**Background**

Our company runs training sites where robots gather handling data and do light service work, in rooms laid out for people. Its automation team needs a wheeled humanoid: a head, a torso and two arms with five-finger hands on a driving base. The team will build 50 a year for its own sites.

**Goals**

- Each hand handles 5 kg, with the grip anywhere from 300 mm to 1.6 m above the floor, clear of the base.
- An elbow can move aside while its hand stays put.
- Standing height is between 1.4 and 1.8 m.
- With its arms down it passes a 700 mm doorway, turns on the spot within a 1 m circle, and moves sideways along a bench.
- It drives at 2 m/s. If power fails at that speed it stops within 2 m without tipping, even with both loads at full reach.
- It runs four hours on a charge at an average draw of 200 W.

**Constraints**

- The supply is 48 V, as on all our sites.
- Mass is at most 80 kg, the limit of the site hoists.
- The wrists take tools to ISO 9409-1-31.5-4-M5.
- Floors are level, indoors, and mopped daily.
- No cable may hang outside where it can snag.
- It senses obstacles ahead and astern.
- A bystander can stop it by a button at chest height or by radio. When power goes, body and arms hold their pose and the hands keep their grip. One person can then free the joints and push the robot away.
- The maker is a machine shop with a small assembly bay. It cuts no gears and winds no motors, and any mould made for this robot alone must be a plain two-part tool without moving cores.

**Design reasoning**

**Getting down to 300 mm, ahead of the base**

The low grip shapes the robot. With two loads of 5 kg held out in front, the base has to be long, and the hands must then reach past it to the floor. I make the base 724 mm long, 744 over the bumpers, so its front lies 372 mm ahead of the middle. The arm is 590 mm from shoulder to grip.

A lifting column is the obvious choice. But its shoulders stay over the middle of the base. To grip about 420 mm ahead, the arm can drop only √(590² − 420²) = 414 mm, so the shoulders must come down from 1,288 to 714 mm. That is a stroke of 574 mm in the 749 mm between chassis and hip, which leaves 175 mm for the closed column.

A folding leg moves the shoulders forward as it lowers them. I put the ankle at 330 mm, with a shank of 315 and a thigh of 290. With the ankle at 75°, the knee at 110° and the hip at 90°, the shoulders are at 330 + 315 cos 75° + 290 cos 35° + 353 cos 55° = 852 mm, and 427 mm forward. The grip is then 262 mm above the floor, just ahead of the bumper.

The price is torque. By my tally of masses this pose asks about 140 N m of the ankle. In the worst poses, squatting with arms stretched, I estimate 234 N m at the ankle, 239 at the knee and 155 at the hip. The base can't stand the first of these: above about 190 N m at the ankle the loaded robot, at 79 kg, tips over its front wheels (79 × 9.81 × 0.235 m = 182, and the battery at the back adds 8).

**Leg drives**

The largest bought joint module that I use gives 75 N m, and 110 at peak. So I build three leg drives round bought strain wave reducers of 160:1 and frameless motors. Ankle and knee take a size 32, good for 151 N m as a mean and 261 at peak; the hip takes a high-torque size 25, with 140 and 229. The peaks cover the worst poses, the means don't. Each drive has a 2 N m spring brake on its shaft, which holds 2 × 160 = 320 N m at the joint.

Each drive sits between two plates. Opposite it, a hollow pin in a 40 x 52 x 7 bearing carries the other side. The pins have 30 mm bores, and the cables cross knee and hip inside them. Flat frames, screwed and dowelled between the side plates, stop the leg from twisting when the waist turns. Plates, pins and hip block are 7075 aluminium; the spacer frames are 6061.

**A base that goes sideways**

Two driven wheels with castors can't move sideways. I steer and drive all four wheels, on a track of 480 and a wheelbase of 470 mm. Steering turns ±100°. A 130 mm wheel at 1,950°/s runs at 34 rad/s × 0.065 m = 2.2 m/s. As they steer across, the tyres swing out past the shell, so the true width is 614 mm, not the shell's 564.

Each hub motor has a 2 N m brake. Four give 4 × 2 / 0.065 = 123 N. I rate the robot at 64 kg, but my tally of the pieces comes to about 69, so I reckon with 79 kg loaded: 1.56 m/s² while every tyre grips. Standing upright with both loads at full reach, I put the centre of mass 97 mm ahead and 630 mm high. The rear wheels then lift at 9.81 × (235 − 97) / 630 = 2.1 m/s². Stronger brakes would shorten the stop and spend that margin. But at full reach the rear tyres skid: with 87 N left on them and a friction of 0.5, the brakes give (62 + 0.5 × 87) / 79 = 1.33 m/s². From 2 m/s that takes 1.5 m, or 1.9 m with a 0.2 s delay.

An 8 mm chassis plate, two upright ribs and a 3 mm steel floor form the frame. The 7 kg battery lies low and 120 mm behind the middle, against the weight in the hands. It holds 48 V × 20 Ah = 960 Wh. Housings round the wheels shield the base's electrics from mop water, but the hub motors and their plugs lie in the spray and must become sealed types.

**Arms**

Seven axes let the elbow swing while the hand stays. All are bought modules with brakes, and all but one are hollow, so the leads run through the twisting joints.

- Shoulder roll: 49 N × 0.59 m = 29 N m, plus about 13 for the arm itself, makes 42. The module is rated at 46.
- Arm twist and elbow: 49 N × 0.342 m = 17 N m, and about 22 with the forearm, against 27.
- Forearm twist and wrist bend: 49 N × 0.13 m = 6.4 N m, and about 7 with the hand, against 7.7.

The wrist is the tight spot. Two crossed modules, each 52 mm across, don't fit in a 57 mm collar. So the last module lies in the collar, in line with the hand, and the bending module sits 67 mm up the forearm and rocks the collar by a crank and rods. With a single rod the lever would shrink from 18 to 6 mm at ±70°. Two rods a quarter turn apart always leave one with 12.7 mm or more. Even if that one took all 7 N m, it would carry 550 N, or 61 MPa in the 9 mm² of steel beside its eye.

The hands are bought, with self-locking screws that keep the grip without power. A fingertip presses with only 0.55 N m / 0.056 m = 10 N, so a load of 5 kg must lie in the hooked fingers and can't be pinched. I ask the buyer whether that will do, or a dearer hand is wanted.

**Making fifty a year**

Frame parts are milled, turned or laser-cut; none needs tooling beyond jigs. The base shell is vacuum formed in ABS. The large covers of leg and torso, and the wheel housings, are injection moulded. They carry draft, and their screw holes across the pull are drilled afterwards, so two-part tools suffice. Small covers and bumpers are printed in PA12, which allows the deep screw wells and undercuts of the arm covers. I haven't costed the split between moulding and printing.

**Stopping, and moving a dead robot**

The stop button is on the back, 1.29 m up. It or the radio stop tells both computers to brake. Whatever they do, a safety relay drops two contactors in series 0.2 s later, and the spring brakes close. A separate 48 V rail opens the brakes without drive power: a switch frees the wheels, and held buttons free the leg and the arms. The pack or the charger feeds this rail, so with a flat pack the charger must be plugged in. A small battery of its own must back it up; size and place are to be worked out.

**Assembly and service**

The leg drives are tested on the bench. The first pedestal is screwed to the chassis plate, reamed together with it and dowelled. The shank, built round two of the drives, is bolted on, and the second pedestal follows in the same way. Ribs, floor and wheel modules come next, then thigh, hip, torso and arms, with most covers last. The base shell has a slot behind the leg, so it can be lifted 230 mm and slid off forwards. The battery slides out through a rear hatch.

**Check against the brief**

- 5 kg a hand from 300 mm to 1.6 m: reached just ahead of the bumper, 262 mm to 1.7 m, for loads that the fingers can hook. Ankle (140 of 151 N m), shoulder roll (42 of 46) and wrist (7 of 7.7) pass by under a tenth on estimated masses, so weighing and a heat run under load must show them. Missed for pinched loads, and with the arms stretched forward in a deep squat, where the leg gears run above their mean limits and the robot can tip. The controller keeps out of those poses. Should it fail, an ankle torque sensor must trip the safety relay short of 155 N m, where the robot tips with empty hands if it weighs only the rated 64 kg (64 × 9.81 × 0.235 + 8); with the leg folded, the wheels may only creep. Both limits are still to be worked out.
- Elbow free of the hand: met.
- Height: met, 1.6 m.
- Doorway, turning and sideways travel: met, 614 mm wide and a circle of about 850 mm.
- Speed: met, 2.2 m/s. Stop: 1.9 m by calculation with the leg upright, but 2.1 m, a miss, if a wet floor gives a friction of only 0.3. The front wheels need stronger brakes, to be worked out, then tested loaded and on a wet floor.
- Run time: 960 / 200 = 4.8 h, if the average draw holds; to be tested. Below 800 Wh a worn pack must be changed.
- Supply and tool flange: met.
- Mass: met, at 64 kg rated and about 69 by my tally.
- Mopped floors: missed until the hub motors and their plugs are sealed types, then to be tested.
- Cables: met. Both forearm sleeves reach 226 mm from the elbow, for at 184 mm a short braided lead would dip out below them at the wrist. The wheel leads stay inside their wells.
- Obstacle sensing: two lidars and three sonar pairs, to be tested. The sonars all look ahead, so the rear lidar's blind zone must be worked out.
- Stop: met on paper, to be tested. Hold: the leg's brakes bear 320 N m against 239, but the arm modules' brake torque must still be specified, above the loads they lift, and tested. Release: as for the stop while the pack has charge, but missed with a flat pack away from the charger. Neck and steering have no brakes, so the head may nod; I ask the buyer whether it may.

Some places are tight, and the first had to go. Folded to 140°, the thigh cover would pass the ankle fairing with about 3 mm to spare, which can crush a finger. So two stops hold the knee to 110°, for 315 sin 70° − 78 − 133 = 85 mm. That spares fingers but not a hand, which needs 100 mm, or an arm, which needs 120. A label on the back of the thigh is to warn people off the folding leg, but the hazard stays open until a safety edge there trips the safety relay. The stops are like sectors of a ring, milled from 7075. They lie round the knee's hollow pin, one on the shank's plate and one on the thigh's. If the drive pushes with its peak of 261 N m and the weight adds 239, they take 500 / 0.0445 = 11.2 kN. This push passes 16 mm beside the middle of each stop's two M5 screws, which stand 47 mm apart, so the screw nearer the contact takes 8.7 kN. That is about 620 MPa of shear, and it bears some 700. The blow at the knee's 60°/s and the screws' preload come on top, so dowels must be added to take the shear, and their size worked out. Such a push would also dent the bearing on the pin, which must then be changed. The chin can meet the chest when the head is turned and bowed, and the shoulder cover meets it at about −2° of roll, so software must keep the links apart. The network cable bends on a radius of roughly 20 mm at the knee, 5.6 times its diameter, where moving data cables usually want 7.5 or more. It needs a wider bend or a suppler type, and then a life test.

The model that follows has no tipping guard, release battery or safety edge yet, and its parts list lacks the label. To do next:

1. Before its release: the tipping guard, the release battery, the safety edge, the stops' dowels, the wheels' brakes and seals, the arm brakes' torque, the rear lidar's blind zone, the network cable's bend, and the label's entry in the parts list.
2. Meanwhile: the buyer's answer on the hands and the nodding head.

design.py (build123d, millimetres) builds the pieces and their assembly, and ends with product, the parts list, where each made piece names the folder of its shop programs. Its other words: bodies: what moves as one, the first standing still; joins: how the copies of a body hold; joints: a tree, each at 0 in the pose drawn; loops: pins that close a linkage; couples: gears, screws, belts and cables; rolls: how it runs on the floor; order: each copy with the way it comes from, and how far; show: about six seconds of the product at work; along: threaded on before the wire is fixed; yearly: how many are made in a year; spec: the ratings, loads, sizes and flows of such a product; drives: what moves each axis; tools: tool points with their payload; harnesses: wires and cables with their ends, holds and runs, cut to length; tolerances: datums, sizes and fits that matter, by piece. Part 1 of 5:

FILE: design.py
"""Maker H01: a wheeled humanoid with a folding leg, two seven-axis arms and five-finger hands."""
import math
from collections import defaultdict
from functools import cache
from typing import NamedTuple

from build123d import *


# ---------------------------------------------------------------- skeleton
TRACK, WHEEL_D, WHEEL_W = 480, 130, 50
WHEELBASE = 470
ANKLE_Z, SHANK, THIGH = 330, 315, 290
KNEE_Z = ANKLE_Z + SHANK
HIP_Z = KNEE_Z + THIGH
SHOULDER_X, SHOULDER_Z = 177, 1288
TWIST_DROP, UPPER_ARM = 133, 248  # from the shoulder to the seam and to the elbow
FOREARM, WRIST_TO_HAND = 212, 50
TILT_Z, CROWN_Z = 1415, 1600
SIDES = {"Right": -1, "Left": 1}  # the robot's own; it faces -y
ARM_POSE = {"Right": (-7, 15, -10, 35, -8, -2.5, 0), "Left": (50, 38, 24, 117, 46, 2, 0)}  # A1 to A7, from a hanging arm
ARM_RANGE = ((-170, 170), (-10, 150), (-160, 160), (0, 125), (-160, 160), (-70, 70), (-90, 90))

# ---------------------------------------------------------------- skin
WALL, THIN_WALL, SEAM = 2.5, 2, 0.2  # covers, forearm covers, gap between two halves
FRONT, REAR = -1, 1  # the way along y that a cover's half leaves its core
SKIN_DRAFT, DRAFT, RIB_DRAFT, SHUT_OFF = (math.tan(math.radians(a)) for a in (1.5, 1, 0.6, 3))  # of moulded skins, their flats, ribs and bosses; where core and cavity meet
LAP, LAP_PLAY, PAST = 2, 0.15, 3  # a lip of one half lies in a rebate of the other; a half's room reaches past its seam
BASE_W, BASE_CORNER, BASE_CORNER_R = 564, 58, 46
BASE_DRAFT = 1.5
BASE_L = 724
BASE_END, AXLE_Y = BASE_L / 2, WHEELBASE / 2
RIM_Z, SKIRT_Z, SIDE_DECK_Z, DECK_Z = 36, 49, 218, 238
SHOULDER_BREAK_Z, SHOULDER_SLOPE, SHOULDER_R = 193, 26, 24  # the bevel between the base's sides and its deck
DECK_SIDE = [(4, 170), (5, 197, 20), (26, 228, 30), (107, DECK_Z, 120)]  # half outlines of the raised middle: from the base's end, z, radius
DECK_FOOT = [(5, 170), (6, 192, 20), (31, 216, 30), (107, SIDE_DECK_Z - 1, 120)]
LEDGE_Z, LEDGE_W, LEDGE_DEPTH, LEDGE_RAMP = 180, 330, 1.6, 5  # the raised middle stands back from the front wall
DECK_BLEND = [(146, 1), (153, 0.95), (160, 0.8), (172, 0.4), (184, 0.17), (200, 0)]  # x, share of the full rise
# Rows of rounded oblongs: z, width, depth, corner radius. Depths
SHANK_ROWS = [(0, 160, 140, 22), (60, 159, 138, 22), (125, 154, 134, 22), (190, 143, 136, 22), (255, 136, 146, 22), (SHANK, 135, 154, 22)]
SHANK_W, SHANK_FLARE = 134, (75, 140)  # between the cheeks of knee and ankle; x and z where it is widest, over the fairing
SHANK_FLANK = [(SHANK_W / 2, -90), (SHANK_W / 2, 131, 5), (SHANK_FLARE[0], SHANK_FLARE[1] - 3, 3), (SHANK_FLARE[0], SHANK_FLARE[1] + 4, 20), (70, 184, 300), (SHANK_W / 2, 232, 300), (SHANK_W / 2, 410)]  # half outline
SHANK_FORK_W, SHANK_CROTCH = 86, 124
FAIRING_SLOT = (40, 70)  # inner and outer face of the slots that the shank's arms swing in
SHROUD_R, SLOT_FLOOR_Z = 105, 279
HIP_COVER_R, HIP_COVER_W, COLUMN_D = 67, 131, 86
# Rows of smooth sections: z, half width, front, back, fullness (2 is an ellipse). Fronts and backs
FAIRING_ROWS = [(230, 150, -176, 176, 5), (244, 135, -156, 156, 5), (262, 122, -134, 134, 5), (295, 109, -114, 114, 5), (345, 98, -105, 105, 5.5),
                (390, 92, -97, 97, 5.5), (425, 88, -80, 80, 5), (450, 84, -52, 52, 4.5), (461, 76, -22, 22, 4)]
THIGH_ROWS = [(-77, 74, -12, 12, 4), (-70, 87, -34, 34, 5), (-52, 96, -58, 58, 6), (-25, 98, -74, 74, 6.5), (10, 100, -78, 78, 6.5), (120, 107, -80, 78, 5.5),
              (230, 113, -79, 78, 5), (285, 114, -78, 77, 5), (320, 113, -70, 68, 5), (345, 108, -51, 51, 5), (357, 102, -33, 33, 5), (362, 94, -16, 16, 4)]
THIGH_FORK_W, KNEE_NOTCH = 139, 94
KNEE_HOLLOW = [(-PAST - 1, THIGH_FORK_W / 2 - 0.2, 112), (90, 77, 218)]  # the shank folds into the back of the thigh: y, half width, roof
KNEE_FOLD, FAIRING_ROOM = 140, 135  # so far folded, the back of the thigh would keep this far from the ankle, and pass over the fairing
KNEE_LIMIT = 110  # two stops end the fold here, to spare fingers
HIP_NOTCH = [(50, 264, 8), (55, 322, 60), (64, 349, 14), (90, 362), (90, 380)]  # half outline: x, z, radius
HIP_BEVEL = [(-84, [(80, 231, 30), (104, 390)]), (-69, [(47, 255, 8), (62, 390)]), (-60, [(43, 269, 8), (46, 390)])]  # y, half outline
TORSO_Z, TORSO_TOP, TORSO_SIDE = 1031, 1370.8, 133
TORSO_ROWS = [(1010, 90, -69, 69, 3.6), (1080, 93, -74, 74, 3.6), (1138, 102, -82, 80, 3.5), (1180, 117, -88, 84, 3.3), (1219, 133, -91, 85, 3.2),
              (1262, 143, -88, 84, 3.2), (1305, 145, -69, 75, 3.2), (1335, 140, -44, 60, 3.2), (1351, 120, -41, 51, 3), (1363, 90, -40, 45, 2.8), (1371, 64, -38.5, 39, 2.6)]
V_NECK = [(12, 1000), (12, 1245), (16, 1279), (31, 1307), (55, 1340), (70, 1376)]  # half outline: x, z
# The head's rows go on: middle, half width and fullness of the crest, which rises out of the face and runs over the crown
HEAD_ROWS = [(1390, 16, -92, -40, 2.2, 0, 11, 2.2), (1396, 27, -97, -5, 2.3, 0, 18, 2.3), (1408, 39, -100, 38, 2.5, 0, 26, 2.5), (1437, 57, -103, 64, 2.6, 0, 38, 2.8),
             (1468, 69, -104, 77, 2.6, 0, 46, 3.2), (1508, 72, -102, 83, 2.6, 0, 49, 4), (1540, 68, -99, 81, 2.6, 0, 49, 5.4), (1565, 61, -95, 75, 2.4, 0, 49, 6.6),
             (1581, 53, -89, 66, 2.2, 0, 49, 7), (1591, 46, -80, 54, 2.2, 0, 49, 7), (1597, 42, -68, 38, 2.2, 0, 47, 7), (CROWN_Z, 36, -48, 14, 2.2, 0, 41, 6)]
CREST_BLEND = 0.06  # share of the section over which crest and skull run into each other
SHOULDER_ROWS = [(-138, 38, -38, 38, 2), (-115, 39, -40, 40, 2), (-85, 41, -45, 43, 2.2), (-52, 43, -51, 47, 2.6), (-20, 45, -52, 49, 3.2), (0, 45, -52, 49, 3.3),
                 (20, 41, -51, 47, 3.1), (35, 30, -45, 41, 2.9), (43, 17, -33, 30, 2.6), (46, 6, -18, 17, 2.2)]
UPPER_ARM_ROWS = [(10, 26, -23, 27, 3), (36, 26, -23, 30, 3), (62, 31, -25, 34, 2.6), (92, 37, -35, 37, 2.1), (120, 39, -39, 39, 2)]  # z from the elbow
BARREL_D, BARREL_W = 66, 66
ELBOW_ROWS = [(-78, 35, -35, 35, 2), (-68, 36, -35, 35, 2.2), (-54, 40, -35, 35, 2.8), (-38, 47, -36, 36, 3.8), (-22, 49, -36, 36, 4.2), (0, 49, -36, 36, 4.4),
              (18, 48, -31, 31, 4.4), (29, 46, -21, 21, 4), (35, 40, -8, 8, 3.5)]
FOREARM_SEAM, FOREARM_END = 72, 226  # from the elbow; the sleeve reaches over the wrist's pivot
FOREARM_ROWS = [(-232, 33.5, -41.5, 40, 2.7), (-190, 34.5, -42, 41, 2.7), (-150, 35, -42, 41, 2.7), (-116, 35, -40.5, 39.5, 2.7), (-80, 35, -36.5, 36, 2.3), (-66, 35, -35, 35, 2)]
# Left hand, fingers up and palm toward -y. Rows: z, half width, front, back, fullness, middle
PALM_ROWS = [(18, 22, -17, 17, 2.4, 0), (26, 25, -17, 17, 2.6, -1), (38, 35, -18, 17, 3, -1), (60, 41, -18, 17, 3.6, 1), (90, 44, -16, 17, 4, 2),
             (116, 45, -14, 16, 4.5, 3), (134, 44, -6, 14, 4.5, 2)]
KNUCKLES = [(-34, 125, -4), (-10, 134, -1), (13, 127, 2), (35, 113, 5)]  # index to little finger: x, z, splay
FINGER_W, PHALANX, FINGERTIP = 11, 48, 56
THUMB_ROOT, THUMB_LEAN, THUMB_BASE, THUMB_PHALANX, THUMB_TIP = (-30, -12, 40), 38, 62, 29, 35
FINGER_POSE = {"Right": [(2, 8), (5, 16), (8, 22), (10, 28)], "Left": [(0, 0)] * 4}
THUMB_POSE = {"Right": (34, 12, 0), "Left": (0, 6, -12)}


# ================================================================ modelling helpers
def polar(radius, degrees):
    return radius * math.cos(math.radians(degrees)), radius * math.sin(math.radians(degrees))


def circle_of(diameter, count, start=0):
    return [polar(diameter / 2, start + 360 * k / count) for k in range(count)]


def four(a, b):
    return [(-a, -b), (a, -b), (-a, b), (a, b)]


def across(axis, at=0):
    """The sketch plane square to an axis. Its two coordinates are (y, z) for X, (x, z) for Y and (x, y) for Z."""
    return {"X": Plane.YZ.offset(at), "Y": Plane.XZ.offset(-at), "Z": Plane.XY.offset(at)}[axis]


def slab(sketch, axis, start, end):
    """A flat outline, extruded from start to end along an axis."""
    a, b = across(axis, start), across(axis, end)
    solids = [Solid.extrude(a * face, b.origin - a.origin) for face in sketch.faces()]
    return solids[0] if len(solids) == 1 else Compound(solids)


def rod(d, axis, start, end, at=(0, 0)):
    a, b = (across(axis, v).from_local_coords(at) for v in (start, end))
    return Solid.make_cylinder(d / 2, abs(end - start), Plane(a, z_dir=b - a))


def block(x0, x1, y0, y1, z0, z1):
    return Solid.make_box(abs(x1 - x0), abs(y1 - y0), abs(z1 - z0), Plane((min(x0, x1), min(y0, y1), min(z0, z1))))


def contour(*corners):
    """A flat outline through corners (u, v) or (u, v, radius)."""
    face = Face(Wire.make_polygon([c[:2] for c in corners]))
    for u, v, *radius in corners:
        if radius and radius[0]:
            face = face.fillet_2d(radius[0], [face.vertices().sort_by_distance((u, v, 0))[0]])
    return face if face.normal_at().Z > 0 else -face


def oblong(u0, u1, v0, v1, radius=0):
    return contour((u0, v0, radius), (u1, v0, radius), (u1, v1, radius), (u0, v1, radius))


def lever(a, ra, b, rb):
    """The outline round two circles."""
    way = math.degrees(math.atan2(b[1] - a[1], b[0] - a[0]))
    spread = math.degrees(math.acos((ra - rb) / math.dist(a, b)))
    p, q = ([Vector(centre) + Vector(polar(r, way + turn)) for turn in turns] for centre, r, turns in ((a, ra, (spread, 180, -spread)), (b, rb, (-spread, 0, spread))))
    return Face(Wire([Edge.make_three_point_arc(*p), Edge.make_line(p[2], q[0]), Edge.make_three_point_arc(*q), Edge.make_line(q[2], p[0])]))


def both_sides(corners):
    return [*corners, *((-u, *rest) for u, *rest in reversed(corners))]


def turned(*corners, axis="Z"):
    """A solid of revolution through corners (radius, place along the axis)."""
    plane = {"X": Plane((0, 0, 0), (0, 1, 0), (0, 0, -1)), "Y": Plane.XY, "Z": Plane.XZ}[axis]
    return Solid.revolve(plane * contour(*corners), 360, getattr(Axis, axis))


def cut(*solids):
    add(list(solids), mode=Mode.SUBTRACT)


def keep(solid):
    add(solid, mode=Mode.INTERSECT)


def common(a, b):
    """What two solids share, as one shape."""
    return Compound((a & b).solids())


def evened(rows, count):
    """Rows at even steps, on curves that pass through the given ones without overshooting them."""
    steps = [math.hypot(b[0] - a[0], max(abs(v - u) for u, v in zip(a[1:4], b[1:4]))) for a, b in zip(rows, rows[1:])]
    rates = [[(v - u) / h for u, v in zip(a, b)] for a, b, h in zip(rows, rows[1:], steps)]
    slopes = [rates[0], *([2 * p * q / (p + q) if p * q > 0 else 0 for p, q in zip(a, b)] for a, b in zip(rates, rates[1:])), rates[-1]]
    out = []
    for i in range(count):
        s, k = i * sum(steps) / (count - 1), 0
        while k < len(steps) - 1 and s > steps[k]:
            s, k = s - steps[k], k + 1
        t, h = s / steps[k], steps[k]
        out.append([(1 + 2 * t) * (1 - t) ** 2 * a + t * (1 - t) ** 2 * h * p + t * t * (3 - 2 * t) * b + t * t * (t - 1) * h * q
                    for a, b, p, q in zip(rows[k], rows[k + 1], slopes[k], slopes[k + 1])])
    return out


def flowing(rows, wall=0, count=18, points=24, side=0):
    """A smooth body along Z through rows (z, half width, front, back, fullness[, middle]); with a wall, the room inside it; with a side, that half of it, with draft."""
    rows, wires = evened([(*row, 0) if len(row) == 5 else row for row in rows], count), []
    full = lambda c, s, n: (abs(c) ** n + abs(s) ** n) ** (-1 / n)
    for k, (z, half, front, back, n, middle, *crest) in enumerate(rows):
        a, b = rows[max(k - 1, 0)], rows[min(k + 1, count - 1)]
        leans = [math.atan2(way * (b[i] - a[i]), b[0] - a[0]) for i, way in ((1, 1), (2, -1), (3, 1), (6 if crest else 1, 1))]
        lift = wall * math.sin(max(leans, key=abs)) ** 3
        flank, fore, aft, crest_flank = ((wall - lift * math.sin(lean)) / math.cos(lean) for lean in leans)
        half, front, back, ring = half - flank, front + fore, back - aft, []
        if side:
            seam, depth = -PAST if wall else SEAM / 2, back if side == REAR else -front
            for c, s in circle_of(2, points)[:points // 2 + 1]:
                y = seam + (depth - seam) * round(s, 9) * full(c, s, n)
                ring.append(Vector((half - SKIN_DRAFT * y / math.cos(leans[0])) * c * full(c, s, n), side * y, z + lift))
            step = (ring[1] - ring[0]).length
            ways = [Vector(-SKIN_DRAFT / math.cos(leans[0]), way * side, 0) * step for way in (1, -1)]
            wires.append(Wire([Edge.make_spline(ring, ways, parameters=list(range(len(ring))), scale=False), Edge.make_line(ring[-1], ring[0])]))
            continue
        for c, s in circle_of(2, points, 90):
            reach = full(c, s, n)
            if crest:
                proud = full(c * half / (crest[0] - crest_flank), s, crest[1] + wall * (crest[1] - 2) / 20) - reach
                reach += (proud + math.hypot(proud, CREST_BLEND * c * s)) / 2
            ring.append((middle + half * c * reach, (front + back + (back - front) * s * reach) / 2, z + lift))
        wires.append(Wire([Edge.make_spline(ring, periodic=True, parameters=list(range(points + 1)))]))
    return Solid.make_loft(wires)


def stacked(rows, wall=0, ruled=False):
    """A body along Z through rounded oblongs (z, width, depth, corner radius)."""
    return Solid.make_loft([Pos(0, 0, z) * oblong(wall - w / 2, w / 2 - wall, wall - d / 2, d / 2 - wall, r - wall).outer_wire() for z, w, d, r in rows], ruled)


def flared(axis, *stations):
    """A ruled body through flat outlines, each at its place along an axis."""
    return Solid.make_loft([across(axis, at) * face.outer_wire() for at, face in stations], True)


def corners_of(u0, u1, v0, v1, radius=0):
    return [(u0, v0, radius), (u1, v0, radius), (u1, v1, radius), (u0, v1, radius)]


def spread(corners, by):
    """The outline through corners, moved outward by a distance."""
    points, out = [Vector(c[:2]) for c in corners], []
    turn = math.copysign(1, sum(a.cross(b).Z for a, b in zip(points, points[1:] + points[:1])))
    for k, (point, (_, _, *radius)) in enumerate(zip(points, corners)):
        a, b = (point - points[k - 1]).normalized(), (points[(k + 1) % len(points)] - point).normalized()
        moved = point + (a + b).cross(Vector(0, 0, turn)) * (by / (1 + a.dot(b)))
        out.append((moved.X, moved.Y, *[max(r + by * turn * math.copysign(1, a.cross(b).Z), 0.5) for r in radius if r]))
    return contour(*out)


def drafted(corners, side, by=0, slope=DRAFT, reach=200):
    """An outline in (x, z), drawn from behind the seam out through a cover's half; it is larger by `by` at the seam, and grows with the slope."""
    return flared("Y", *((side * y, spread(corners, by + slope * y)) for y in (-PAST - 1, reach)))


def taper(d, length, slope=RIB_DRAFT):
    """A round boss or core pin from z = 0 upward."""
    return Solid.make_cone(d / 2, d / 2 + slope * length, length)


class Moulding(NamedTuple):
    """A moulded shell, by the features that the two halves of its mould form."""
    skin: Solid  # the outside
    room: Solid  # the hollow
    ribs: tuple = ()  # and bosses: they stand in the hollow
    windows: tuple = ()  # openings and wells, formed by the cavity
    reliefs: tuple = ()  # notches in the rim, formed by the core
    lip: tuple = ()
    rebate: tuple = ()


def moulded(m):
    with BuildPart() as shell:
        add([m.skin, *m.lip])
        cut(m.room - m.ribs if m.ribs else m.room)
        for opening in (*m.rebate, *m.reliefs, *m.windows):
            cut(opening)
    return shell.part


def seam_band(skin, side, inset, start, end):
    """What a half's skin covers at the seam, less an inset; start and end count toward that half."""
    faces = [face for face in skin(side, inset).faces().filter_by(Axis.Y) if abs(face.center().Y + side * PAST) < 0.01]
    return [Solid.extrude(face.translate((0, side * (PAST + start), 0)), (0, side * (end - start), 0)) for face in faces]


def lip(skin, side):
    return seam_band(skin, side, (WALL + LAP_PLAY) / 2, -LAP, 1)


def rebate(skin, side):
    return seam_band(skin, side, (WALL - LAP_PLAY) / 2, -1, LAP + SEAM)


def lap(skin, side):
    return {"lip": lip(skin, side)} if side == REAR else {"rebate": rebate(skin, side)}


# ================================================================ the skin: each gives the outside, or with a wall the room inside
def base_plan(inset):
    x, y, c = BASE_W / 2 - inset, BASE_L / 2 - inset, BASE_CORNER - inset * (2 - math.sqrt(2))
    r = BASE_CORNER_R - inset
    return contour(*both_sides([(x - c, -y, r), (x, c - y, r), (x, y - c, r), (x - c, y, r)]))


def base_inset(z):
    return (z - SKIRT_Z) * math.tan(math.radians(BASE_DRAFT))


def base_sides(inset, z0, z1):
    return flared("Z", *((z, base_plan(inset + base_inset(z))) for z in (z0, z1)))


def shrunk(face, wall):
    return Face(face.outer_wire().offset_2d(-wall)) if wall else face


def deck_outline(share, wall):
    corners = [[a + share * (b - a) for a, b in zip(foot, top)] for foot, top in zip(DECK_FOOT, DECK_SIDE)]
    return contour(*both_sides([(y - BASE_END + wall * dy, z - wall * dz, *(r - wall for r in radius)) for (y, z, *radius), (dy, dz) in zip(corners, ((1, 0), (1, 0.35), (0.5, 1), (0, 1)))]))


@cache
def base_skin(wall=0):
    mitre, brow = wall * math.tan(math.pi / 8), base_inset(SHOULDER_BREAK_Z)
    stations = [(RIM_Z - wall, wall + base_inset(RIM_Z - wall)), (SHOULDER_BREAK_Z - mitre, wall + brow), (SIDE_DECK_Z - wall, brow + SHOULDER_SLOPE + mitre)]
    with BuildPart() as skin:
        add(flared("Z", *((z, base_plan(inset)) for z, inset in stations)))
        fillet([e for e in skin.edges() if e.bounding_box().size.Z < 0.01 and e.center().Z > SKIRT_Z], SHOULDER_R - wall)
        add(flared("X", *((x - math.copysign(wall / 3, x), deck_outline(share, wall)) for x, share in sorted(both_sides(DECK_BLEND)))))
        floor, side = Pos(0, base_inset(LEDGE_Z) + LEDGE_DEPTH + wall - BASE_END, LEDGE_Z) * Rot(-BASE_DRAFT, 0, 0), LEDGE_W / 2
        cut(floor * flared("Y", *((-run / LEDGE_RAMP, oblong(-side - run, side + run, -run, DECK_Z - LEDGE_Z + run, 10 + run)) for run in (15, 0))))
    return skin.part


@cache
def fairing_skin(side, wall=0):
    inner, outer = FAIRING_SLOT
    with BuildPart() as skin:
        add(flowing(FAIRING_ROWS, wall, points=32, side=side))
        middle = (inner + outer) / 2 + wall
        cut(block(-middle, middle, -150, 150, ANKLE_Z + 25 - wall, 500) - rod(2 * (SHROUD_R - wall), "X", -outer, outer, (0, ANKLE_Z)))
    return skin.part


@cache
def shank_skin(side, wall=0):
    with BuildPart() as skin:
        add(stacked(SHANK_ROWS, wall))
        for (z, w, d, r), way in ((SHANK_ROWS[0], -1), (SHANK_ROWS[-1], 1)):
            end = contour(*both_sides([(w / 2 - wall, 0), (w / 2 - wall, way * (d / 2 - wall), r - wall)]))
            add(Pos(0, 0, z) * Solid.revolve(end, 180, Axis.X))
        keep(flared("Y", *((side * y, spread(both_sides(SHANK_FLANK), -wall - DRAFT * y)) for y in (-PAST if wall else SEAM / 2, 90))))
    return skin.part


@cache
def thigh_skin(side, wall=0):
    fork, sunk = THIGH_FORK_W / 2, 1.15 * wall
    with BuildPart() as skin:
        add(flowing(THIGH_ROWS, wall, count=30, points=32, side=side))
        if side == FRONT:  # bevels round the knee and hip notches
            cut(flared("Y", (-87 + sunk, oblong(-90, 90, -110, 150, 38)), (-65 + sunk, oblong(-fork + 4, fork - 4, -100, KNEE_NOTCH - 4, 8))))
            cut(flared("Y", *((y + sunk, contour(*both_sides(corners))) for y, corners in HIP_BEVEL)))
            cut(drafted(corners_of(-fork, fork, -100, KNEE_NOTCH, 6), side, wall, RIB_DRAFT, 100))
        else:
            cut(flared("Y", *((y, oblong(-x - wall, x + wall, -100, z + 1.5 * wall, 4 + wall)) for y, x, z in KNEE_HOLLOW)))
            cut(rod(2 * (FAIRING_ROOM + wall), "X", -120, 120, polar(SHANK, KNEE_FOLD - 90)))
        cut(drafted(both_sides(HIP_NOTCH), side, wall, DRAFT, 100))
    return skin.part


@cache
def torso_skin(side, wall=0):
    with BuildPart() as skin:
        add(flowing(TORSO_ROWS, wall, count=24, side=side))
        keep(drafted(corners_of(wall - TORSO_SIDE, TORSO_SIDE - wall, TORSO_Z - 5 - wall, TORSO_TOP - wall), side, slope=-DRAFT, reach=100))
    return skin.part


@cache
def head_skin(wall=0):
    return flowing(HEAD_ROWS, wall, count=26, points=48)


@cache
def shoulder_skin(wall=0):
    return flowing(SHOULDER_ROWS, wall, count=22)


@cache
def upper_arm_skin(wall=0):
    return flowing(UPPER_ARM_ROWS, wall, count=10)


@cache
def elbow_skin(wall=0):
    return flowing(ELBOW_ROWS, wall, count=16)


@cache
def forearm_skin(wall=0):
    return flowing(FOREARM_ROWS, wall, count=8)


def arm_frames(side):
    """The frames of an arm's seven links, each at its joint, with z up the hanging arm."""
    s, (a1, a2, a3, a4, a5, a6, a7) = SIDES[side], ARM_POSE[side]
    hub = Pos(s * SHOULDER_X, 0, SHOULDER_Z) * Rot(-a1, 0, 0)
    shoulder = hub * Rot(0, -s * a2, 0)
    upper = shoulder * Pos(0, 0, -UPPER_ARM) * Rot(0, 0, s * a3)
    elbow = upper * Rot(-a4, 0, 0)
    forearm = elbow * Rot(0, 0, -s * a5)
    gimbal = forearm * Pos(0, 0, -FOREARM) * Rot(0, a6, 0)
    return hub, shoulder, upper, elbow, forearm, gimbal, gimbal * Rot(0, 0, a7)


# ================================================================ screws, holes and sockets
# Cap screws are 12.9 and button screws 10.9; all that go into metal take medium threadlocker
LEAD, SLIP, PRESS, K5 = 0.5, 0.04, 0.02, 0.01  # lead-in chamfer; play on a diameter; interference on a radius; a bearing journal's oversize
DOWEL_D, DOWEL_L, LONG_DOWEL_L = 5, 10, 16  # DIN 6325, m6
DOWEL_TIGHT, DOWEL_FREE = 4.98, 5.02  # its reamed holes
PITCH = {2.5: 0.45, 3: 0.5, 4: 0.7, 5: 0.8, 6: 1}
CLEARANCE = {2.2: 2.6, 2.5: 2.9, 2.9: 3.4, 3: 3.4, 4: 4.5, 5: 5.5, 6: 6.6}
HEADS = {"ISO4762": {2.5: (4.5, 2.5), 3: (5.5, 3), 4: (7, 4), 5: (8.5, 5), 6: (10, 6)}, "ISO7380": {3: (5.7, 1.65), 4: (7.6, 2.2), 5: (9.5, 2.75), 6: (10.5, 3.3)},
         "TAPPING": {2.2: (4.2, 1.8), 2.9: (5.5, 2.4)}}
COUNTERBORE = {2.2: 5, 2.5: 5, 2.9: 6.5, 3: 6.5, 4: 8, 5: 10, 6: 11}
PLUGS = {"JST PH 4": (9.8, 4.5, 4.5), "JST PA 5": (12, 5.3, 4.5), "Micro-Fit 2x2": (6.9, 6.9, 6), "Micro-Fit 2x3": (9.9, 6.9, 6), "Micro-Fit 2x4": (12.9, 6.9, 6),
         "Micro-Fit 2x6": (18.9, 6.9, 6), "XT90": (21, 10, 10), "RJ45": (11.7, 6.6, 13), "USB-C": (12, 6.5, 6.5)}


class Screws(NamedTuple):
    """A set of like screws. Each seat is the face under a head; grip is the unthreaded length, well the room bored above the seat."""
    name: str
    kind: str
    d: float
    length: float
    grip: float
    well: float
    seats: list

    def at(self, frame):
        return self._replace(seats=[frame * place for place in self.seats])


def screws(name, grip, *seats, well=0):
    kind, size = name.split()
    d, length = (float(v) for v in size.lstrip("M").split("x"))
    return Screws(name, kind, d, length, grip, well, [Plane(point, z_dir=way).location for point, way in seats])


def pattern(name, grip, way, level, points, well=0):
    """Screws whose heads look along way ("+X", "-Z") and bear at level."""
    out = [float(way[0] + "1") * (axis == way[1]) for axis in "XYZ"]
    return screws(name, grip, *[(across(way[1], level).from_local_coords(p), out) for p in points], well=well)


def paired(name, grip, level, points, well=0):
    """The same pattern from both sides, heads outward along X."""
    a, b = (pattern(name, grip, way, s * level, points, well) for way, s in (("+X", 1), ("-X", -1)))
    return a._replace(seats=a.seats + b.seats)


def clear(*sets):
    """Clearance holes and counterbores."""
    for s in sets:
        cut(*[place * rod(CLEARANCE[s.d], "Z", -s.grip - 0.1, 0) for place in s.seats])
        if s.well:
            cut(*[place * rod(COUNTERBORE[s.d], "Z", 0, s.well) for place in s.seats])


def open_wells(s, rise=20):
    """Opens screw wells toward the flank where they graze it, so that no feather edge is left."""
    r = COUNTERBORE[2.9] / 2
    for x, y, z in (place.position for place in s.seats):
        cut(block(x, 2 * x, y + rise, 100, z - r, z + r))


def tap(*sets, through=0):
    """Tapped holes, blind or through a wall; pilot holes for screws that form their own thread."""
    for s in sets:
        if s.kind == "TAPPING":
            hole = rod(round(0.78 * s.d, 1), "Z", -s.grip, -s.length - 1.5)
        elif through:
            hole = rod(s.d, "Z", -s.grip, -s.grip - through)
        else:
            r, core, end = s.d / 2, (s.d - PITCH[s.d]) / 2, -s.length - 2 * PITCH[s.d]
            hole = turned((0, -s.grip), (r, -s.grip), (r, end), (core, end), (core, end - 2 * PITCH[s.d]), (0, end - 2 * PITCH[s.d]))
        cut(*[place * hole for place in s.seats])


def drill_hole(d, depth):
    """A blind hole from z = 0 downward, with the drill's point."""
    return turned((0, 0), (d / 2, 0), (d / 2, -depth), (0, -depth - 0.3 * d))


def threads(*sets, through=0):
    """The tapped holes of a piece, for the parts list."""
    return [{"male": False, "d": s.d, "pitch": PITCH[s.d], "from": spot(place, 0, 0, -s.grip),
             "to": spot(place, 0, 0, -s.grip - through if through else -s.length - 2 * PITCH[s.d])} for s in sets for place in s.seats]


def spot(frame, x=0, y=0, z=0):
    return [round(v, 3) for v in (frame * Pos(x, y, z)).position]


def heading(frame, x, y, z):
    return [round(v, 6) for v in (frame * Pos(x, y, z)).position - frame.position]


def tie_holes(axis, start, end, *points, d=4.5):
    cut(*[rod(d, axis, start, end, point) for point in points])


def socket(mouth, out, row, plug):
    w, h, depth = PLUGS[plug]
    cut(Plane(mouth, row, out) * block(-w / 2 - 0.2, w / 2 + 0.2, -h / 2 - 0.2, h / 2 + 0.2, -depth - 0.2, 0))


@cache
def make_screw(name):
    s = screws(name, 0)
    r, (head, high) = s.d / 2, HEADS[s.kind][s.d]
    crown = {"ISO4762": [(1, 0.9), (0.9, 1)], "ISO7380": [(1, 0.15), (0.9, 0.45), (0.5, 1)], "TAPPING": [(1, 0.6), (0.65, 1)]}[s.kind]
    point = [(0.2 * r, -s.length), (r, 0.8 * s.d - s.length)] if s.kind == "TAPPING" else [(0.77 * r, -s.length), (r, 0.12 * s.d - s.length)]
    with BuildPart() as screw:
        add(turned((0, -s.length), *point, (r, 0), (head / 2, 0), *[(f * head / 2, g * high) for f, g in crown], (0, high)))
        with BuildSketch(Plane.XY.offset(high)):
            RegularPolygon((0.8 if s.kind == "ISO4762" else 0.64) * r, 6, major_radius=False)
        extrude(amount=-0.55 * high, mode=Mode.SUBTRACT)
    return screw.part


def ring(bore, outside, start, end):
    with BuildPart() as part:
        with BuildSketch(Plane.XY.offset(start)):
            Circle(outside / 2)
            Circle(bore / 2, mode=Mode.SUBTRACT)
        extrude(amount=end - start)
    return part.part


def seat(d, axis, mouth, floor, at=(0, 0)):
    """Cuts a bore that locates something, with its lead-in."""
    a, b = (across(axis, v).from_local_coords(at) for v in (mouth, floor))
    r, depth = d / 2, abs(floor - mouth)
    cut(Plane(a, z_dir=b - a) * turned((0, 0), (r + LEAD, 0), (r, LEAD), (r, depth), (0, depth)))


def posts(skin, s, d, reach=90):
    """Bosses from a cover's wall to what it is screwed to."""
    add([common(place * rod(d, "Z", -s.grip, reach), skin) for place in s.seats])


def blind_posts(skin, s, d, reach=90):
    """Bosses that take thread-forming screws."""
    add([common(place * rod(d, "Z", -s.grip, -reach), skin) for place in s.seats])
    tap(s)


def wells(s, reach=100, wall=1.6):
    """Moulded screw wells along the pull: the tubes, and the pins that hollow them."""
    d, hole = COUNTERBORE[s.d] + 0.5, CLEARANCE[s.d] / 2
    pin = turned((0, -s.grip), (hole, -s.grip), (hole, 0), (d / 2, 0), (d / 2 + RIB_DRAFT * reach, reach), (0, reach))
    return [place * Pos(0, 0, -s.grip) * taper(d + 2 * wall, reach) for place in s.seats], [place * pin for place in s.seats]


def lugs(s, side, tip=6, seat_end=12, reach=140):
    """Channels along the pull, from a cover's flank to the plate that it is screwed to. Only their small seats have no draft."""
    out = []
    for x, y, z in (place.position for place in s.seats):
        way = math.copysign(1, x)
        channel = lambda face, high, grow, flat: flared("Y", *((y + side * run, oblong(x + way * (face - grow * (max(run - seat_end, 0) if flat else run)), way * (200 + face), z - high - grow * run, z + high + grow * run))
                                                               for run in (-tip, *[seat_end] * flat, reach)))
        out.append(channel(-s.grip, 7.4, RIB_DRAFT, True) - channel(0, 6, -RIB_DRAFT, False))
    return out


def half(way):
    """The space of a cover's half: "front", "rear", "-x" or "+x"."""
    gap, far = SEAM / 2, 2000
    return {"front": block(-far, far, -far, -gap, -far, far), "rear": block(-far, far, gap, far, -far, far),
            "-x": block(-far, -gap, -far, far, -far, far), "+x": block(gap, far, -far, far, -far, far)}[way]


def at_plus_x(s):
    return s._replace(seats=[place for place in s.seats if place.position.X > 0])


def on_half(s, way):
    return s._replace(seats=[place for place in s.seats if (place.position.Y < 0) == (way in ("front", FRONT))])


# ================================================================ bought joint modules
class Module(NamedTuple):
    """A hollow actuator. Its output face lies at z = 0 and looks up; it is bolted by the shoulder round its rear cap."""
    title: str
    d: float
    length: float
    cap: tuple  # diameter, length
    flange: float
    pilot: float
    bore: float
    output: tuple  # bolt circle, count, first angle, thread
    case: tuple
    plug: str
    socket: tuple  # distance from the axis, depth of its mouth
    eyes: tuple  # for cable ties: distance from the axis, height over the cap
    grams: float
    torque: tuple  # rated, peak

    @property
    def shoulder(self):
        return self.length - self.cap[1]

    @property
    def eye(self):
        """The two cable tie eyes beside the bore: distance from the axis, z of their backs."""
        return self.eyes[0], -self.length - self.eyes[1]


BRAKED = "with brake and release input, two encoders and driver"
MODULES = {
    "Module 80": Module(f"hollow joint actuator 80 x 80, strain wave 100:1, 48 V 300 W, {BRAKED}",
                        80, 80, (60, 16), 58, 26, 18, (46, 6, 30, 4), (71, 6, 30, 4), "Micro-Fit 2x3", (21, 8), (12, 4.5), 1290, (75, 110)),
    "Module 70": Module(f"hollow joint actuator 70 x 72, high-torque size 17 strain wave 120:1, 48 V 200 W, {BRAKED}",
                        70, 72, (54, 16), 50, 20, 13, (38, 6, 0, 4), (62, 6, 30, 3), "Micro-Fit 2x3", (14, 10), (9.5, 2.5), 900, (46, 70)),  # 0.64 N m x 120 x 0.6; the gear bears 51 as a mean
    # The long-stator size: its 14 mm stack takes 4 mm from the cap. 0.46 N m x 100 x 0.6, and 3000 rpm for 180 deg/s
    "Module 60": Module(f"hollow joint actuator 60 x 66, strain wave 100:1, 50 x 14 motor of 48 V 150 W, {BRAKED}",
                        60, 66, (44, 14), 42, 16, 10, (32, 6, 0, 3), (53, 6, 0, 3), "Micro-Fit 2x3", (13, 9), (8, 3.5), 600, (27, 37)),
    "Module 52": Module(f"hollow joint actuator 52 x 65, size 11 strain wave 100:1, 48 V 40 W, {BRAKED}",
                        52, 65, (36, 14), 36, 14, 8, (27, 4, 45, 3), (45, 4, 45, 3), "JST PA 5", (11, 9.5), (11, 0), 400, (7.7, 11)),
    # Module 52 with a tool flange for its output
    "Tool module": Module(f"hollow joint actuator 52 x 65 with ISO 9409-1-31.5-4-M5 flange, size 11 strain wave 100:1, 48 V 40 W, {BRAKED}",
                          52, 65, (36, 14), 40, 20, 8, (31.5, 4, 0, 5), (45, 4, 45, 3), "JST PA 5", (11, 9.5), (11, 0), 410, (7.7, 11)),
    # The gear, motor and brake of Module 52, without its hollow shaft and its deep cap: 0.13 N m x 100 x 0.6; the gear bears 8.9 as a mean
    "Wrist module": Module(f"joint actuator 52 x 52, size 11 strain wave 100:1, 48 V 40 W, {BRAKED}",
                           52, 52, (36, 4), 36, 14, 0, (27, 4, 45, 3), (45, 4, 45, 3), "JST PA 5", (11, 2), (8, 0), 380, (7.7, 11)),
    "Module 44": Module("hollow joint actuator 44 x 47, size 8 strain wave 100:1, 48 V 15 W, with two encoders and driver",
                        44, 47, (31, 15), 30, 12, 6, (22, 4, 45, 3), (38, 4, 45, 2.5), "Micro-Fit 2x2", (9.2, 12.5), (6, 0), 220, (2.4, 4.8)),
    "Steering module": Module("hollow steering actuator 60 x 44, planetary 40:1, 48 V 60 W, with crossed roller bearing, encoder and driver",
                              60, 44, (44, 10), 42, 16, 10, (32, 4, 45, 4), (53, 4, 45, 3), "Micro-Fit 2x3", (14, 2), (8, 10.5), 420, (8, 19))}
OUTPUT_PROUD, PILOT_H, RACE_DEPTH = 3, 2, 14
M80, M70, M60, M52, TOOL, WRIST, M44, STEER = MODULES.values()
TOOL_RECESS_DEPTH, TOOL_PIN, TOOL_PIN_DEPTH = 4, polar(TOOL.output[0] / 2, 45), 4.1  # ISO 9409-1-31.5-4-M5


def output_screws(m, grip, length, kind="ISO4762", well=0):
    circle, count, start, d = m.output
    return pattern(f"{kind} M{d}x{length}", grip, "+Z", grip, circle_of(circle, count, start), well)


def case_screws(m, grip, length, kind="ISO4762", well=0):
    circle, count, start, d = m.case
    return pattern(f"{kind} M{d}x{length}", grip, "-Z", -m.shoulder - grip, circle_of(circle, count, start), well)


def module_at(origin, looks, sockets):
    """A module's place: the middle of its output face, the way that looks, and the side on which its inlet socket lies."""
    return Plane(origin, Vector(sockets).cross(Vector(looks)), looks).location


def race(m, play):
    r = m.flange / 2 + play
    return [(r, 0), (r, -6), (r + 2, -8), (r, -10), (r, -RACE_DEPTH - play), (0, -RACE_DEPTH - play)]


@cache
def make_module_case(name):
    m = MODULES[name]
    r, cap, (offset, sunk), (_, h, _) = (m.d - SLIP) / 2, (m.cap[0] - SLIP) / 2, m.socket, PLUGS[m.plug]
    with BuildPart() as case:
        add(turned((0, -OUTPUT_PROUD), (r - LEAD, -OUTPUT_PROUD), (r, -OUTPUT_PROUD - LEAD), (r, LEAD - m.shoulder), (r - LEAD, -m.shoulder),
                   (cap, -m.shoulder), (cap, 1 - m.length), (cap - 1, -m.length), (0, -m.length)))
        cut(turned((0, 0), *race(m, 0.05)))
        if m.bore:
            cut(turned((0, 0), (m.bore / 2, 0), (m.bore / 2, 2 - m.length), (m.bore / 2 + 1.5, -m.length), (0, -m.length)))
        for s in (1, -1):  # the cap is stepped at each socket, so that the plug and its latch stand free on three sides
            cut(block(-r, r, s * (offset - h / 2 - 1), s * r, -m.length, sunk - m.length))
            socket((0, s * offset, sunk - m.length), (0, 0, -1), (1, 0, 0), m.plug)
        x, z = m.eye
        for s in (1, -1):
            cut(Pos(s * x, 0, z) * block(-4.5, 4.5, -3.5, 3.5, 0, 3.7))
            add(Pos(s * x, 0, z) * slab(oblong(-4.6, 4.6, 0, 4 - m.length - z) - oblong(-3.5, 3.5, 1.3, 3.7), "X", -1.5, 1.5))
        tap(case_screws(m, 0, 8))
    return case.part


@cache
def make_module_output(name):
    m = MODULES[name]
    r = (m.pilot - SLIP) / 2
    with BuildPart() as flange:
        add(turned((0, PILOT_H), (r - LEAD, PILOT_H), (r, PILOT_H - LEAD), (r, 0), *race(m, 0)))
        if m is TOOL:  # a recess and a pin hole in place of the pilot
            cut(rod(m.flange, "Z", 0, PILOT_H), rod(DOWEL_FREE, "Z", 0, -TOOL_PIN_DEPTH - 1, TOOL_PIN))
            seat(m.pilot, "Z", 0, -TOOL_RECESS_DEPTH)
        if m.bore:
            cut(rod(m.bore, "Z", PILOT_H, -m.length))
        tap(output_screws(m, 0, 8))
    return flange.part


# ================================================================ leg drive, three alike but for gear and housing: output face at z = 0, looking up
DRIVE_L, DRIVE_FLANGE_D, MOTOR_D, DRIVE_PILOT, OUTPUT_D = 108, 128, 92, 30, 84
FLANGE_Z, FLANGE_END, REDUCER_END = -28, -36, -44  # the reducer is bolted to the leg by its own flange
HOUSING_END, HOUSING_FLANGE_T, SHIELD_END, BRAKE_END = -78, 6, -85, -95
STATOR_D, STATOR_BORE, STATOR_Z, ROTOR_BORE, ROTOR_Z = 76, 46, (-75, -55), 25, (-73, -57)
SHAFT_D, SHAFT_END_D, SHAFT_BORE, SHAFT_Z, WAVE_Z = 20, 18, 13, (-100.5, -29), (-40, -29)
MOTOR_BEARING_D, MOTOR_BEARING_W, FRONT_BEARING_Z, REAR_BEARING_Z, BEARING_LIP, INNER_RING_D = 32, 7, -49, -83, 29, 23  # 6804-2RS
DRIVE_RATIO, JOURNAL_D = 160, SHAFT_D + K5
END_FLOAT = 0.3  # the front bearing lies between a lip and a retaining ring and locates the rotor; the rear one floats
# Two lip seals keep the gear's grease from motor, brake and encoders: one runs on the wave generator's hub, the other on the encoder tube
HUB_SEAL, HUB_SEAL_Z, TUBE_SEAL, TUBE_SEAL_Z = (22, 28, 4), -40.5, (12, 30, 7), -28  # bore, outside, width; z of the seat's floor
NOSE_D, NOSE_Z, SEAL_LIP = 34, HUB_SEAL_Z + HUB_SEAL[2], 26
# Wave generator, brake hub and encoder ring sit on flats, each stack between a bearing's inner ring and a circlip
SHAFT_FLAT, SHAFT_FLATS, WAVE_HUB_Z, BRAKE_HUB_Z, MOTOR_RING_Z = 8.3, [(-102, -84), (-41, -27)], -32, -94, -97.5
CLIP_T, CLIP_GROOVE_W, SHAFT_GROOVE_D, BORE_GROOVE_D, CLIP_MARGIN = 1.2, 1.3, 17, 33.7, 2.7  # grooves of DIN 471 18 and DIN 472 32
SPIRAL_RING_W = 2.4  # it has no lugs, and clears the shaft's shoulder and the bearing's inner ring
SHAFT_GROOVES, BORE_GROOVE = (WAVE_HUB_Z, MOTOR_RING_Z - CLIP_GROOVE_W), FRONT_BEARING_Z - CLIP_GROOVE_W
TUBE_D, TUBE_END_D, TUBE_BORE, TUBE_Z, TUBE_BUSH = 12, 10, 6, (-107.5, -3), (14, 6)  # pressed into the output; its tail runs in a bush in the shaft
TUBE_SEAT_D, SEAL_TRACK_Z = TUBE_D + 2 * PRESS, (TUBE_SEAL_Z - 3, TUBE_SEAL_Z + TUBE_SEAL[2] + 3)  # the tube's front half is ground, and hardened under the seal's lip
OUTPUT_RING_Z, SET_SCREW_Z, SET_SCREW = -101, -105.2, (3, 5)
DRIVER_Z, DRIVER_SOCKET, DRIVER_PLUG, COVER_FLOOR, MOTOR_LEADS = -99, 24, "Micro-Fit 2x3", -105, polar(32, 180)
BRAKE_SCREWS = pattern("ISO4762 M3x8", 3, "-Z", SHIELD_END - 3, circle_of(62, 3, 30))
END_SCREWS = pattern("ISO4762 M3x35", DRIVE_L + HOUSING_END, "-Z", -DRIVE_L, circle_of(84, 4, 45))
DRIVER_SCREWS = pattern("ISO4762 M3x8", DRIVE_L + COVER_FLOOR, "-Z", -DRIVE_L, circle_of(62, 3))
FLANGE_HOLES = circle_of(119, 8, 22.5)
SHANK_DRIVE_SCREWS = pattern("ISO4762 M4x16", 8, "-Z", FLANGE_END, FLANGE_HOLES)
HIP_DRIVE_SCREWS = pattern("ISO4762 M4x16", 8, "+Z", FLANGE_Z, [(x, y) for x, y in FLANGE_HOLES if x < 50])
FIN_GROOVES, FIN_GROOVE_W, FIN_DEPTH = (-61, -64, -67), 1.5, 1.4


class Gear(NamedTuple):
    kind: str
    d: float
    back: float  # diameter behind the flange
    spigot: float
    wave: float
    floor: float  # of the cup
    screws: Screws
    pieces: tuple  # housing, then the reducer's case, output and wave generator
    grams: tuple
    torque: tuple  # its limits for mean and repeated torque; the motor could give more

    def __hash__(self):
        return hash(self.kind)


HIP_GEAR = Gear("high-torque size 25 with the long cup", 110, MOTOR_D, 70, 61, -10,
                pattern("ISO4762 M3x35", REDUCER_END - HOUSING_END - 4, "-Z", HOUSING_END + 4, circle_of(84, 4), well=4),
                ("Drive housing", "Reducer case", "Reducer output", "Wave generator"), (900, 480, 120), (140, 229))
SHANK_GEAR = Gear("size 32 with the short cup", 112, 110, 86, 80, -15,  # ankle and knee
                  pattern("ISO4762 M4x12", HOUSING_FLANGE_T, "-Z", REDUCER_END - HOUSING_FLANGE_T, circle_of(102, 6)),
                  ("Shank drive housing", "Shank reducer case", "Shank reducer output", "Shank wave generator"), (1450, 720, 230), (151, 261))


def drive_output_screws(grip, length, well=0):
    return pattern(f"ISO4762 M5x{length}", grip, "+Z", grip, circle_of(68, 8, 22.5), well)


def eased(*corners):
    """A turned outline (radius, z); a corner marked with a third number gets a chamfer of that size."""
    out = []
    for k, (r, z, *size) in enumerate(corners):
        near = (corners[k - 1], corners[(k + 1) % len(corners)]) if size else ()
        out += [tuple(Vector(r, z) + (Vector(n[:2]) - Vector(r, z)).normalized() * size[0])[:2] for n in near] or [(r, z)]
    return out

def housing_outline(gear):
    r, back, spigot, under = *((d - SLIP) / 2 for d in (MOTOR_D, gear.back, gear.spigot)), REDUCER_END - HOUSING_FLANGE_T
    flange = [(back, under, LEAD), (r, under)] if back > r else []
    return eased(
        (SEAL_LIP / 2, HUB_SEAL_Z), (HUB_SEAL[1] / 2, HUB_SEAL_Z), (HUB_SEAL[1] / 2, NOSE_Z, LEAD), (NOSE_D / 2, NOSE_Z, LEAD), (NOSE_D / 2, REDUCER_END + PILOT_H),
        (spigot, REDUCER_END + PILOT_H, LEAD), (spigot, REDUCER_END), (back, REDUCER_END, LEAD),  # this face takes flange sealant
        *flange, (r, HOUSING_END, LEAD), (STATOR_D / 2, HOUSING_END, LEAD),
        (STATOR_D / 2, STATOR_Z[1]), (STATOR_D / 2 - 2, STATOR_Z[1]), (STATOR_D / 2 - 2, BORE_GROOVE - CLIP_MARGIN), (MOTOR_BEARING_D / 2, BORE_GROOVE - CLIP_MARGIN, LEAD),
        (MOTOR_BEARING_D / 2, FRONT_BEARING_Z + MOTOR_BEARING_W), (SEAL_LIP / 2, FRONT_BEARING_Z + MOTOR_BEARING_W))


SHIELD_OUTLINE = eased(
    (MOTOR_BEARING_D / 2, REAR_BEARING_Z + MOTOR_BEARING_W, LEAD), ((STATOR_D - SLIP) / 2, REAR_BEARING_Z + MOTOR_BEARING_W, LEAD), ((STATOR_D - SLIP) / 2, HOUSING_END),
    (MOTOR_D / 2 - 0.5, HOUSING_END, LEAD), (MOTOR_D / 2 - 0.5, SHIELD_END, LEAD), (BEARING_LIP / 2, SHIELD_END), (BEARING_LIP / 2, REAR_BEARING_Z - END_FLOAT),
    (MOTOR_BEARING_D / 2, REAR_BEARING_Z - END_FLOAT))
DRIVE_COVER_OUTLINE = eased((STATOR_D / 2, SHIELD_END, LEAD), (MOTOR_D / 2 - 0.5, SHIELD_END, LEAD), (MOTOR_D / 2 - 0.5, -DRIVE_L, LEAD), (11, -DRIVE_L, LEAD),
                            (11, COVER_FLOOR), (STATOR_D / 2, COVER_FLOOR))
SHAFT_OUTLINE = eased(
    (SHAFT_BORE / 2, SHAFT_Z[1]), ((SHAFT_END_D - SLIP) / 2, SHAFT_Z[1], 0.3), ((SHAFT_END_D - SLIP) / 2, FRONT_BEARING_Z + MOTOR_BEARING_W - 0.2),
    (JOURNAL_D / 2, FRONT_BEARING_Z + MOTOR_BEARING_W - 0.2, 0.3), (JOURNAL_D / 2, FRONT_BEARING_Z), (INNER_RING_D / 2, FRONT_BEARING_Z), (INNER_RING_D / 2, ROTOR_Z[1] + 3),
    (14, ROTOR_Z[1] + 3), (14, ROTOR_Z[1]), ((ROTOR_BORE - SLIP) / 2, ROTOR_Z[1]), ((ROTOR_BORE - SLIP) / 2, ROTOR_Z[0] - 1, LEAD), (INNER_RING_D / 2, ROTOR_Z[0] - 1),
    (INNER_RING_D / 2, REAR_BEARING_Z + MOTOR_BEARING_W), (JOURNAL_D / 2, REAR_BEARING_Z + MOTOR_BEARING_W), (JOURNAL_D / 2, REAR_BEARING_Z + 0.2, 0.3),
    ((SHAFT_END_D - SLIP) / 2, REAR_BEARING_Z + 0.2), ((SHAFT_END_D - SLIP) / 2, SHAFT_Z[0], 0.3), (TUBE_BUSH[0] / 2, SHAFT_Z[0], 0.3),
    (TUBE_BUSH[0] / 2, SHAFT_Z[0] + TUBE_BUSH[1]), (SHAFT_BORE / 2, SHAFT_Z[0] + TUBE_BUSH[1]))
TUBE_OUTLINE = eased(
    (TUBE_BORE / 2, TUBE_Z[1]), (TUBE_SEAT_D / 2, TUBE_Z[1], 0.3), (TUBE_SEAT_D / 2, sum(TUBE_Z) / 2), ((TUBE_D - SLIP) / 2, sum(TUBE_Z) / 2 - 3),
    ((TUBE_D - SLIP) / 2, OUTPUT_RING_Z, 0.3), ((TUBE_END_D - SLIP) / 2, OUTPUT_RING_Z), ((TUBE_END_D - SLIP) / 2, TUBE_Z[0], 0.3), (TUBE_BORE / 2, TUBE_Z[0]))


def lathed(outline):
    with BuildPart() as part:
        with BuildSketch(Plane.XZ):
            add(contour(*outline))
        revolve(axis=Axis.Z)
    return part.part


@cache
def make_drive_housing(gear):
    with BuildPart() as housing:
        add(lathed(housing_outline(gear)))
        cut(*[ring(MOTOR_D - 2 * FIN_DEPTH, MOTOR_D + 2, z, z + FIN_GROOVE_W) for z in FIN_GROOVES])
        cut(rod(BORE_GROOVE_D, "Z", BORE_GROOVE, BORE_GROOVE + CLIP_GROOVE_W))
        clear(gear.screws)
        tap(END_SCREWS)
    return housing.part


@cache
def make_end_shield():
    with BuildPart() as shield:
        add(lathed(SHIELD_OUTLINE))
        cut(rod(8, "Z", STATOR_Z[0], SHIELD_END, MOTOR_LEADS))
        clear(END_SCREWS)
        tap(BRAKE_SCREWS, through=9)
    return shield.part


@cache
def make_drive_cover():
    with BuildPart() as cover:
        add(lathed(DRIVE_COVER_OUTLINE))
        clear(END_SCREWS, DRIVER_SCREWS)
        cut(*[rod(16, "Z", -DRIVE_L, COVER_FLOOR, (0, y)) for y in (DRIVER_SOCKET, -DRIVER_SOCKET)])
    return cover.part


@cache
def make_rotor_shaft():
    with BuildPart() as shaft:
        add(lathed(SHAFT_OUTLINE))
        cut(*[block(SHAFT_FLAT, SHAFT_D, -SHAFT_D, SHAFT_D, *span) for span in SHAFT_FLATS])
        cut(*[ring(SHAFT_GROOVE_D, SHAFT_D, z, z + CLIP_GROOVE_W) for z in SHAFT_GROOVES])
    return shaft.part


def shaft_bore():
    """A slip fit on an end of the rotor shaft, with its flat."""
    cut(rod(SHAFT_END_D, "Z", *SHAFT_Z) - [block(SHAFT_FLAT + SLIP / 2, SHAFT_D, -SHAFT_D, SHAFT_D, a + 0.5, b - 0.5) for a, b in SHAFT_FLATS])


def circlip(bore, outside, lugs):
    """An open ring with two eyes at the radius lugs, in the middle of a groove that begins at z = 0."""
    with BuildPart() as clip:
        with BuildSketch(Plane.XY.offset((CLIP_GROOVE_W - CLIP_T) / 2)):
            Circle(outside / 2)
            Circle(bore / 2, mode=Mode.SUBTRACT)
            add(oblong(0, outside, -2, 2), mode=Mode.SUBTRACT)
            with Locations(polar(lugs, 18), polar(lugs, -18)):
                Circle(1.9)
                Circle(0.9, mode=Mode.SUBTRACT)
        extrude(amount=CLIP_T)
    return clip.part


@cache
def make_shaft_circlip():
    return circlip(SHAFT_GROOVE_D, 21.8, 10.8)


@cache
def make_bore_circlip():
    with BuildPart() as clip:
        with BuildSketch(Plane.XY.offset((CLIP_GROOVE_W - CLIP_T) / 2)):
            Circle(BORE_GROOVE_D / 2)
            Circle(BORE_GROOVE_D / 2 - SPIRAL_RING_W, mode=Mode.SUBTRACT)
            add(oblong(0, BORE_GROOVE_D, -3.5, 3.5), mode=Mode.SUBTRACT)
        extrude(amount=CLIP_T)
    return clip.part


@cache
def make_lip_seal(size):
    """A radial shaft seal that stands on z = 0, with its open side up, toward the grease."""
    lip, r, width = size[0] / 2, size[1] / 2 + PRESS, size[2]
    return lathed(eased((lip + 0.6, 0), (r, 0, 0.3), (r, width), (r - 1, width), (r - 1, 1), (lip + 1.4, 1), (lip + 1, width - 0.5), (lip + 0.3, width - 0.5), (lip, width - 1.2)))


def bush(bore, outside, length):
    r = outside / 2 + PRESS
    return lathed(eased((bore / 2, 0, 0.3), (r, 0, 0.3), (r, length), (bore / 2, length)))


@cache
def make_tube_bush():
    return bush(TUBE_D, *TUBE_BUSH)


@cache
def make_set_screw():
    d, length = SET_SCREW
    with BuildPart() as screw:
        add(lathed(eased((0, -length), (d / 2, -length, 0.35), (d / 2, 0), (0, 0))))
        with BuildSketch():
            RegularPolygon(d / 4, 6, major_radius=False)
        extrude(amount=-2, mode=Mode.SUBTRACT)
    return screw.part


@cache
def make_encoder_tube():
    return lathed(TUBE_OUTLINE)


def reducer_race(gear, play):
    r = OUTPUT_D / 2 + play
    return [(r, 0), (r, -8), (r + 4, -12), (r, -16), (r, -22 - play), (gear.wave / 2 + 1.5 + play, -22 - play), (gear.wave / 2 + 1.5 + play, WAVE_Z[0])]


@cache
def make_reducer_case(gear):
    r, flange, back = (gear.d - SLIP) / 2, DRIVE_FLANGE_D / 2, (gear.back - SLIP) / 2
    with BuildPart() as case:
        add(turned(*eased((0, -4), (r, -4, 1), (r, FLANGE_Z), (flange, FLANGE_Z, LEAD), (flange, FLANGE_END, LEAD), (back, FLANGE_END), (back, REDUCER_END, LEAD), (0, REDUCER_END))))
        cut(turned((0, 0), *reducer_race(gear, 0.05), (gear.spigot / 2, WAVE_Z[0]), (gear.spigot / 2, REDUCER_END + LEAD), (gear.spigot / 2 + LEAD, REDUCER_END), (0, REDUCER_END)))
        clear(SHANK_DRIVE_SCREWS)
        tap(gear.screws)
    return case.part


@cache
def make_reducer_output(gear):
    pilot, cup, boss = (DRIVE_PILOT - SLIP) / 2, gear.wave / 2 + 0.1, gear.floor - 4
    with BuildPart() as output:
        add(turned(*eased((TUBE_BORE / 2, PILOT_H), (pilot, PILOT_H, LEAD), (pilot, 0), *reducer_race(gear, 0), (cup, WAVE_Z[0]), (cup, gear.floor), (TUBE_D, gear.floor), (TUBE_D, boss),
                          (TUBE_D / 2, boss, LEAD), (TUBE_D / 2, TUBE_Z[1]), (TUBE_BORE / 2, TUBE_Z[1]))))
        tap(drive_output_screws(0, 8))
    return output.part


@cache
def make_wave_generator(gear):
    hub, dish, collar, foot, top = HUB_SEAL[0] / 2, NOSE_D / 2 + 1, TUBE_SEAL[1] / 2, FRONT_BEARING_Z + MOTOR_BEARING_W, TUBE_SEAL_Z + TUBE_SEAL[2]
    with BuildPart() as cam:
        add(turned(*eased((0, foot), (hub, foot, 0.3), (hub, NOSE_Z + 1), (dish, NOSE_Z + 1), (dish, WAVE_Z[0]), (gear.wave / 2, WAVE_Z[0]), (gear.wave / 2, WAVE_Z[1]), (collar + 2, WAVE_Z[1]),
                          (collar + 2, top), (collar, top, LEAD), (collar, TUBE_SEAL_Z), (collar - 1, TUBE_SEAL_Z), (collar - 1, WAVE_HUB_Z), (0, WAVE_HUB_Z))))
        shaft_bore()
    return cam.part


@cache
def make_stator():
    with BuildPart() as stator:
        add(ring(STATOR_BORE, STATOR_D - SLIP, *STATOR_Z))
        cut(*[Rot(0, 0, 30 * k) * block(STATOR_BORE / 2 - 1, STATOR_D / 2 - 5, -0.8, 0.8, *STATOR_Z) for k in range(12)])
    return stator.part


@cache
def make_rotor():
    return ring(ROTOR_BORE, STATOR_BORE - 1, *ROTOR_Z)


@cache
def make_motor_bearing_inner():
    return lathed(eased((SHAFT_D / 2, 0, 0.3), (11.9, 0), (11.9, MOTOR_BEARING_W), (SHAFT_D / 2, MOTOR_BEARING_W, 0.3)))


@cache
def make_motor_bearing_outer():
    return lathed(eased((11.95, 0), (MOTOR_BEARING_D / 2, 0, 0.3), (MOTOR_BEARING_D / 2, MOTOR_BEARING_W, 0.3), (11.95, MOTOR_BEARING_W)))


@cache
def make_brake_body():
    with BuildPart() as brake:
        add(ring(27, 54, BRAKE_END, SHIELD_END))
        add(ring(27, 70, SHIELD_END - 3, SHIELD_END))
        cut(rod(47, "Z", SHIELD_END - 1.9, SHIELD_END - 4.1), rod(9, "Z", SHIELD_END, BRAKE_END, MOTOR_LEADS))
        clear(BRAKE_SCREWS)
    return brake.part


@cache
def make_brake_disc():
    with BuildPart() as disc:
        add([rod(INNER_RING_D, "Z", BRAKE_HUB_Z, REAR_BEARING_Z), rod(26, "Z", BRAKE_HUB_Z, SHIELD_END - 1)])
        add(rod(46, "Z", SHIELD_END - 4, SHIELD_END - 2))  # the lining floats on the hub's splines
        shaft_bore()
    return disc.part


@cache
def make_motor_encoder_ring():
    with BuildPart() as encoder:
        add([rod(26, "Z", MOTOR_RING_Z, BRAKE_HUB_Z), rod(36, "Z", MOTOR_RING_Z, BRAKE_END - 1)])
        shaft_bore()
    return encoder.part
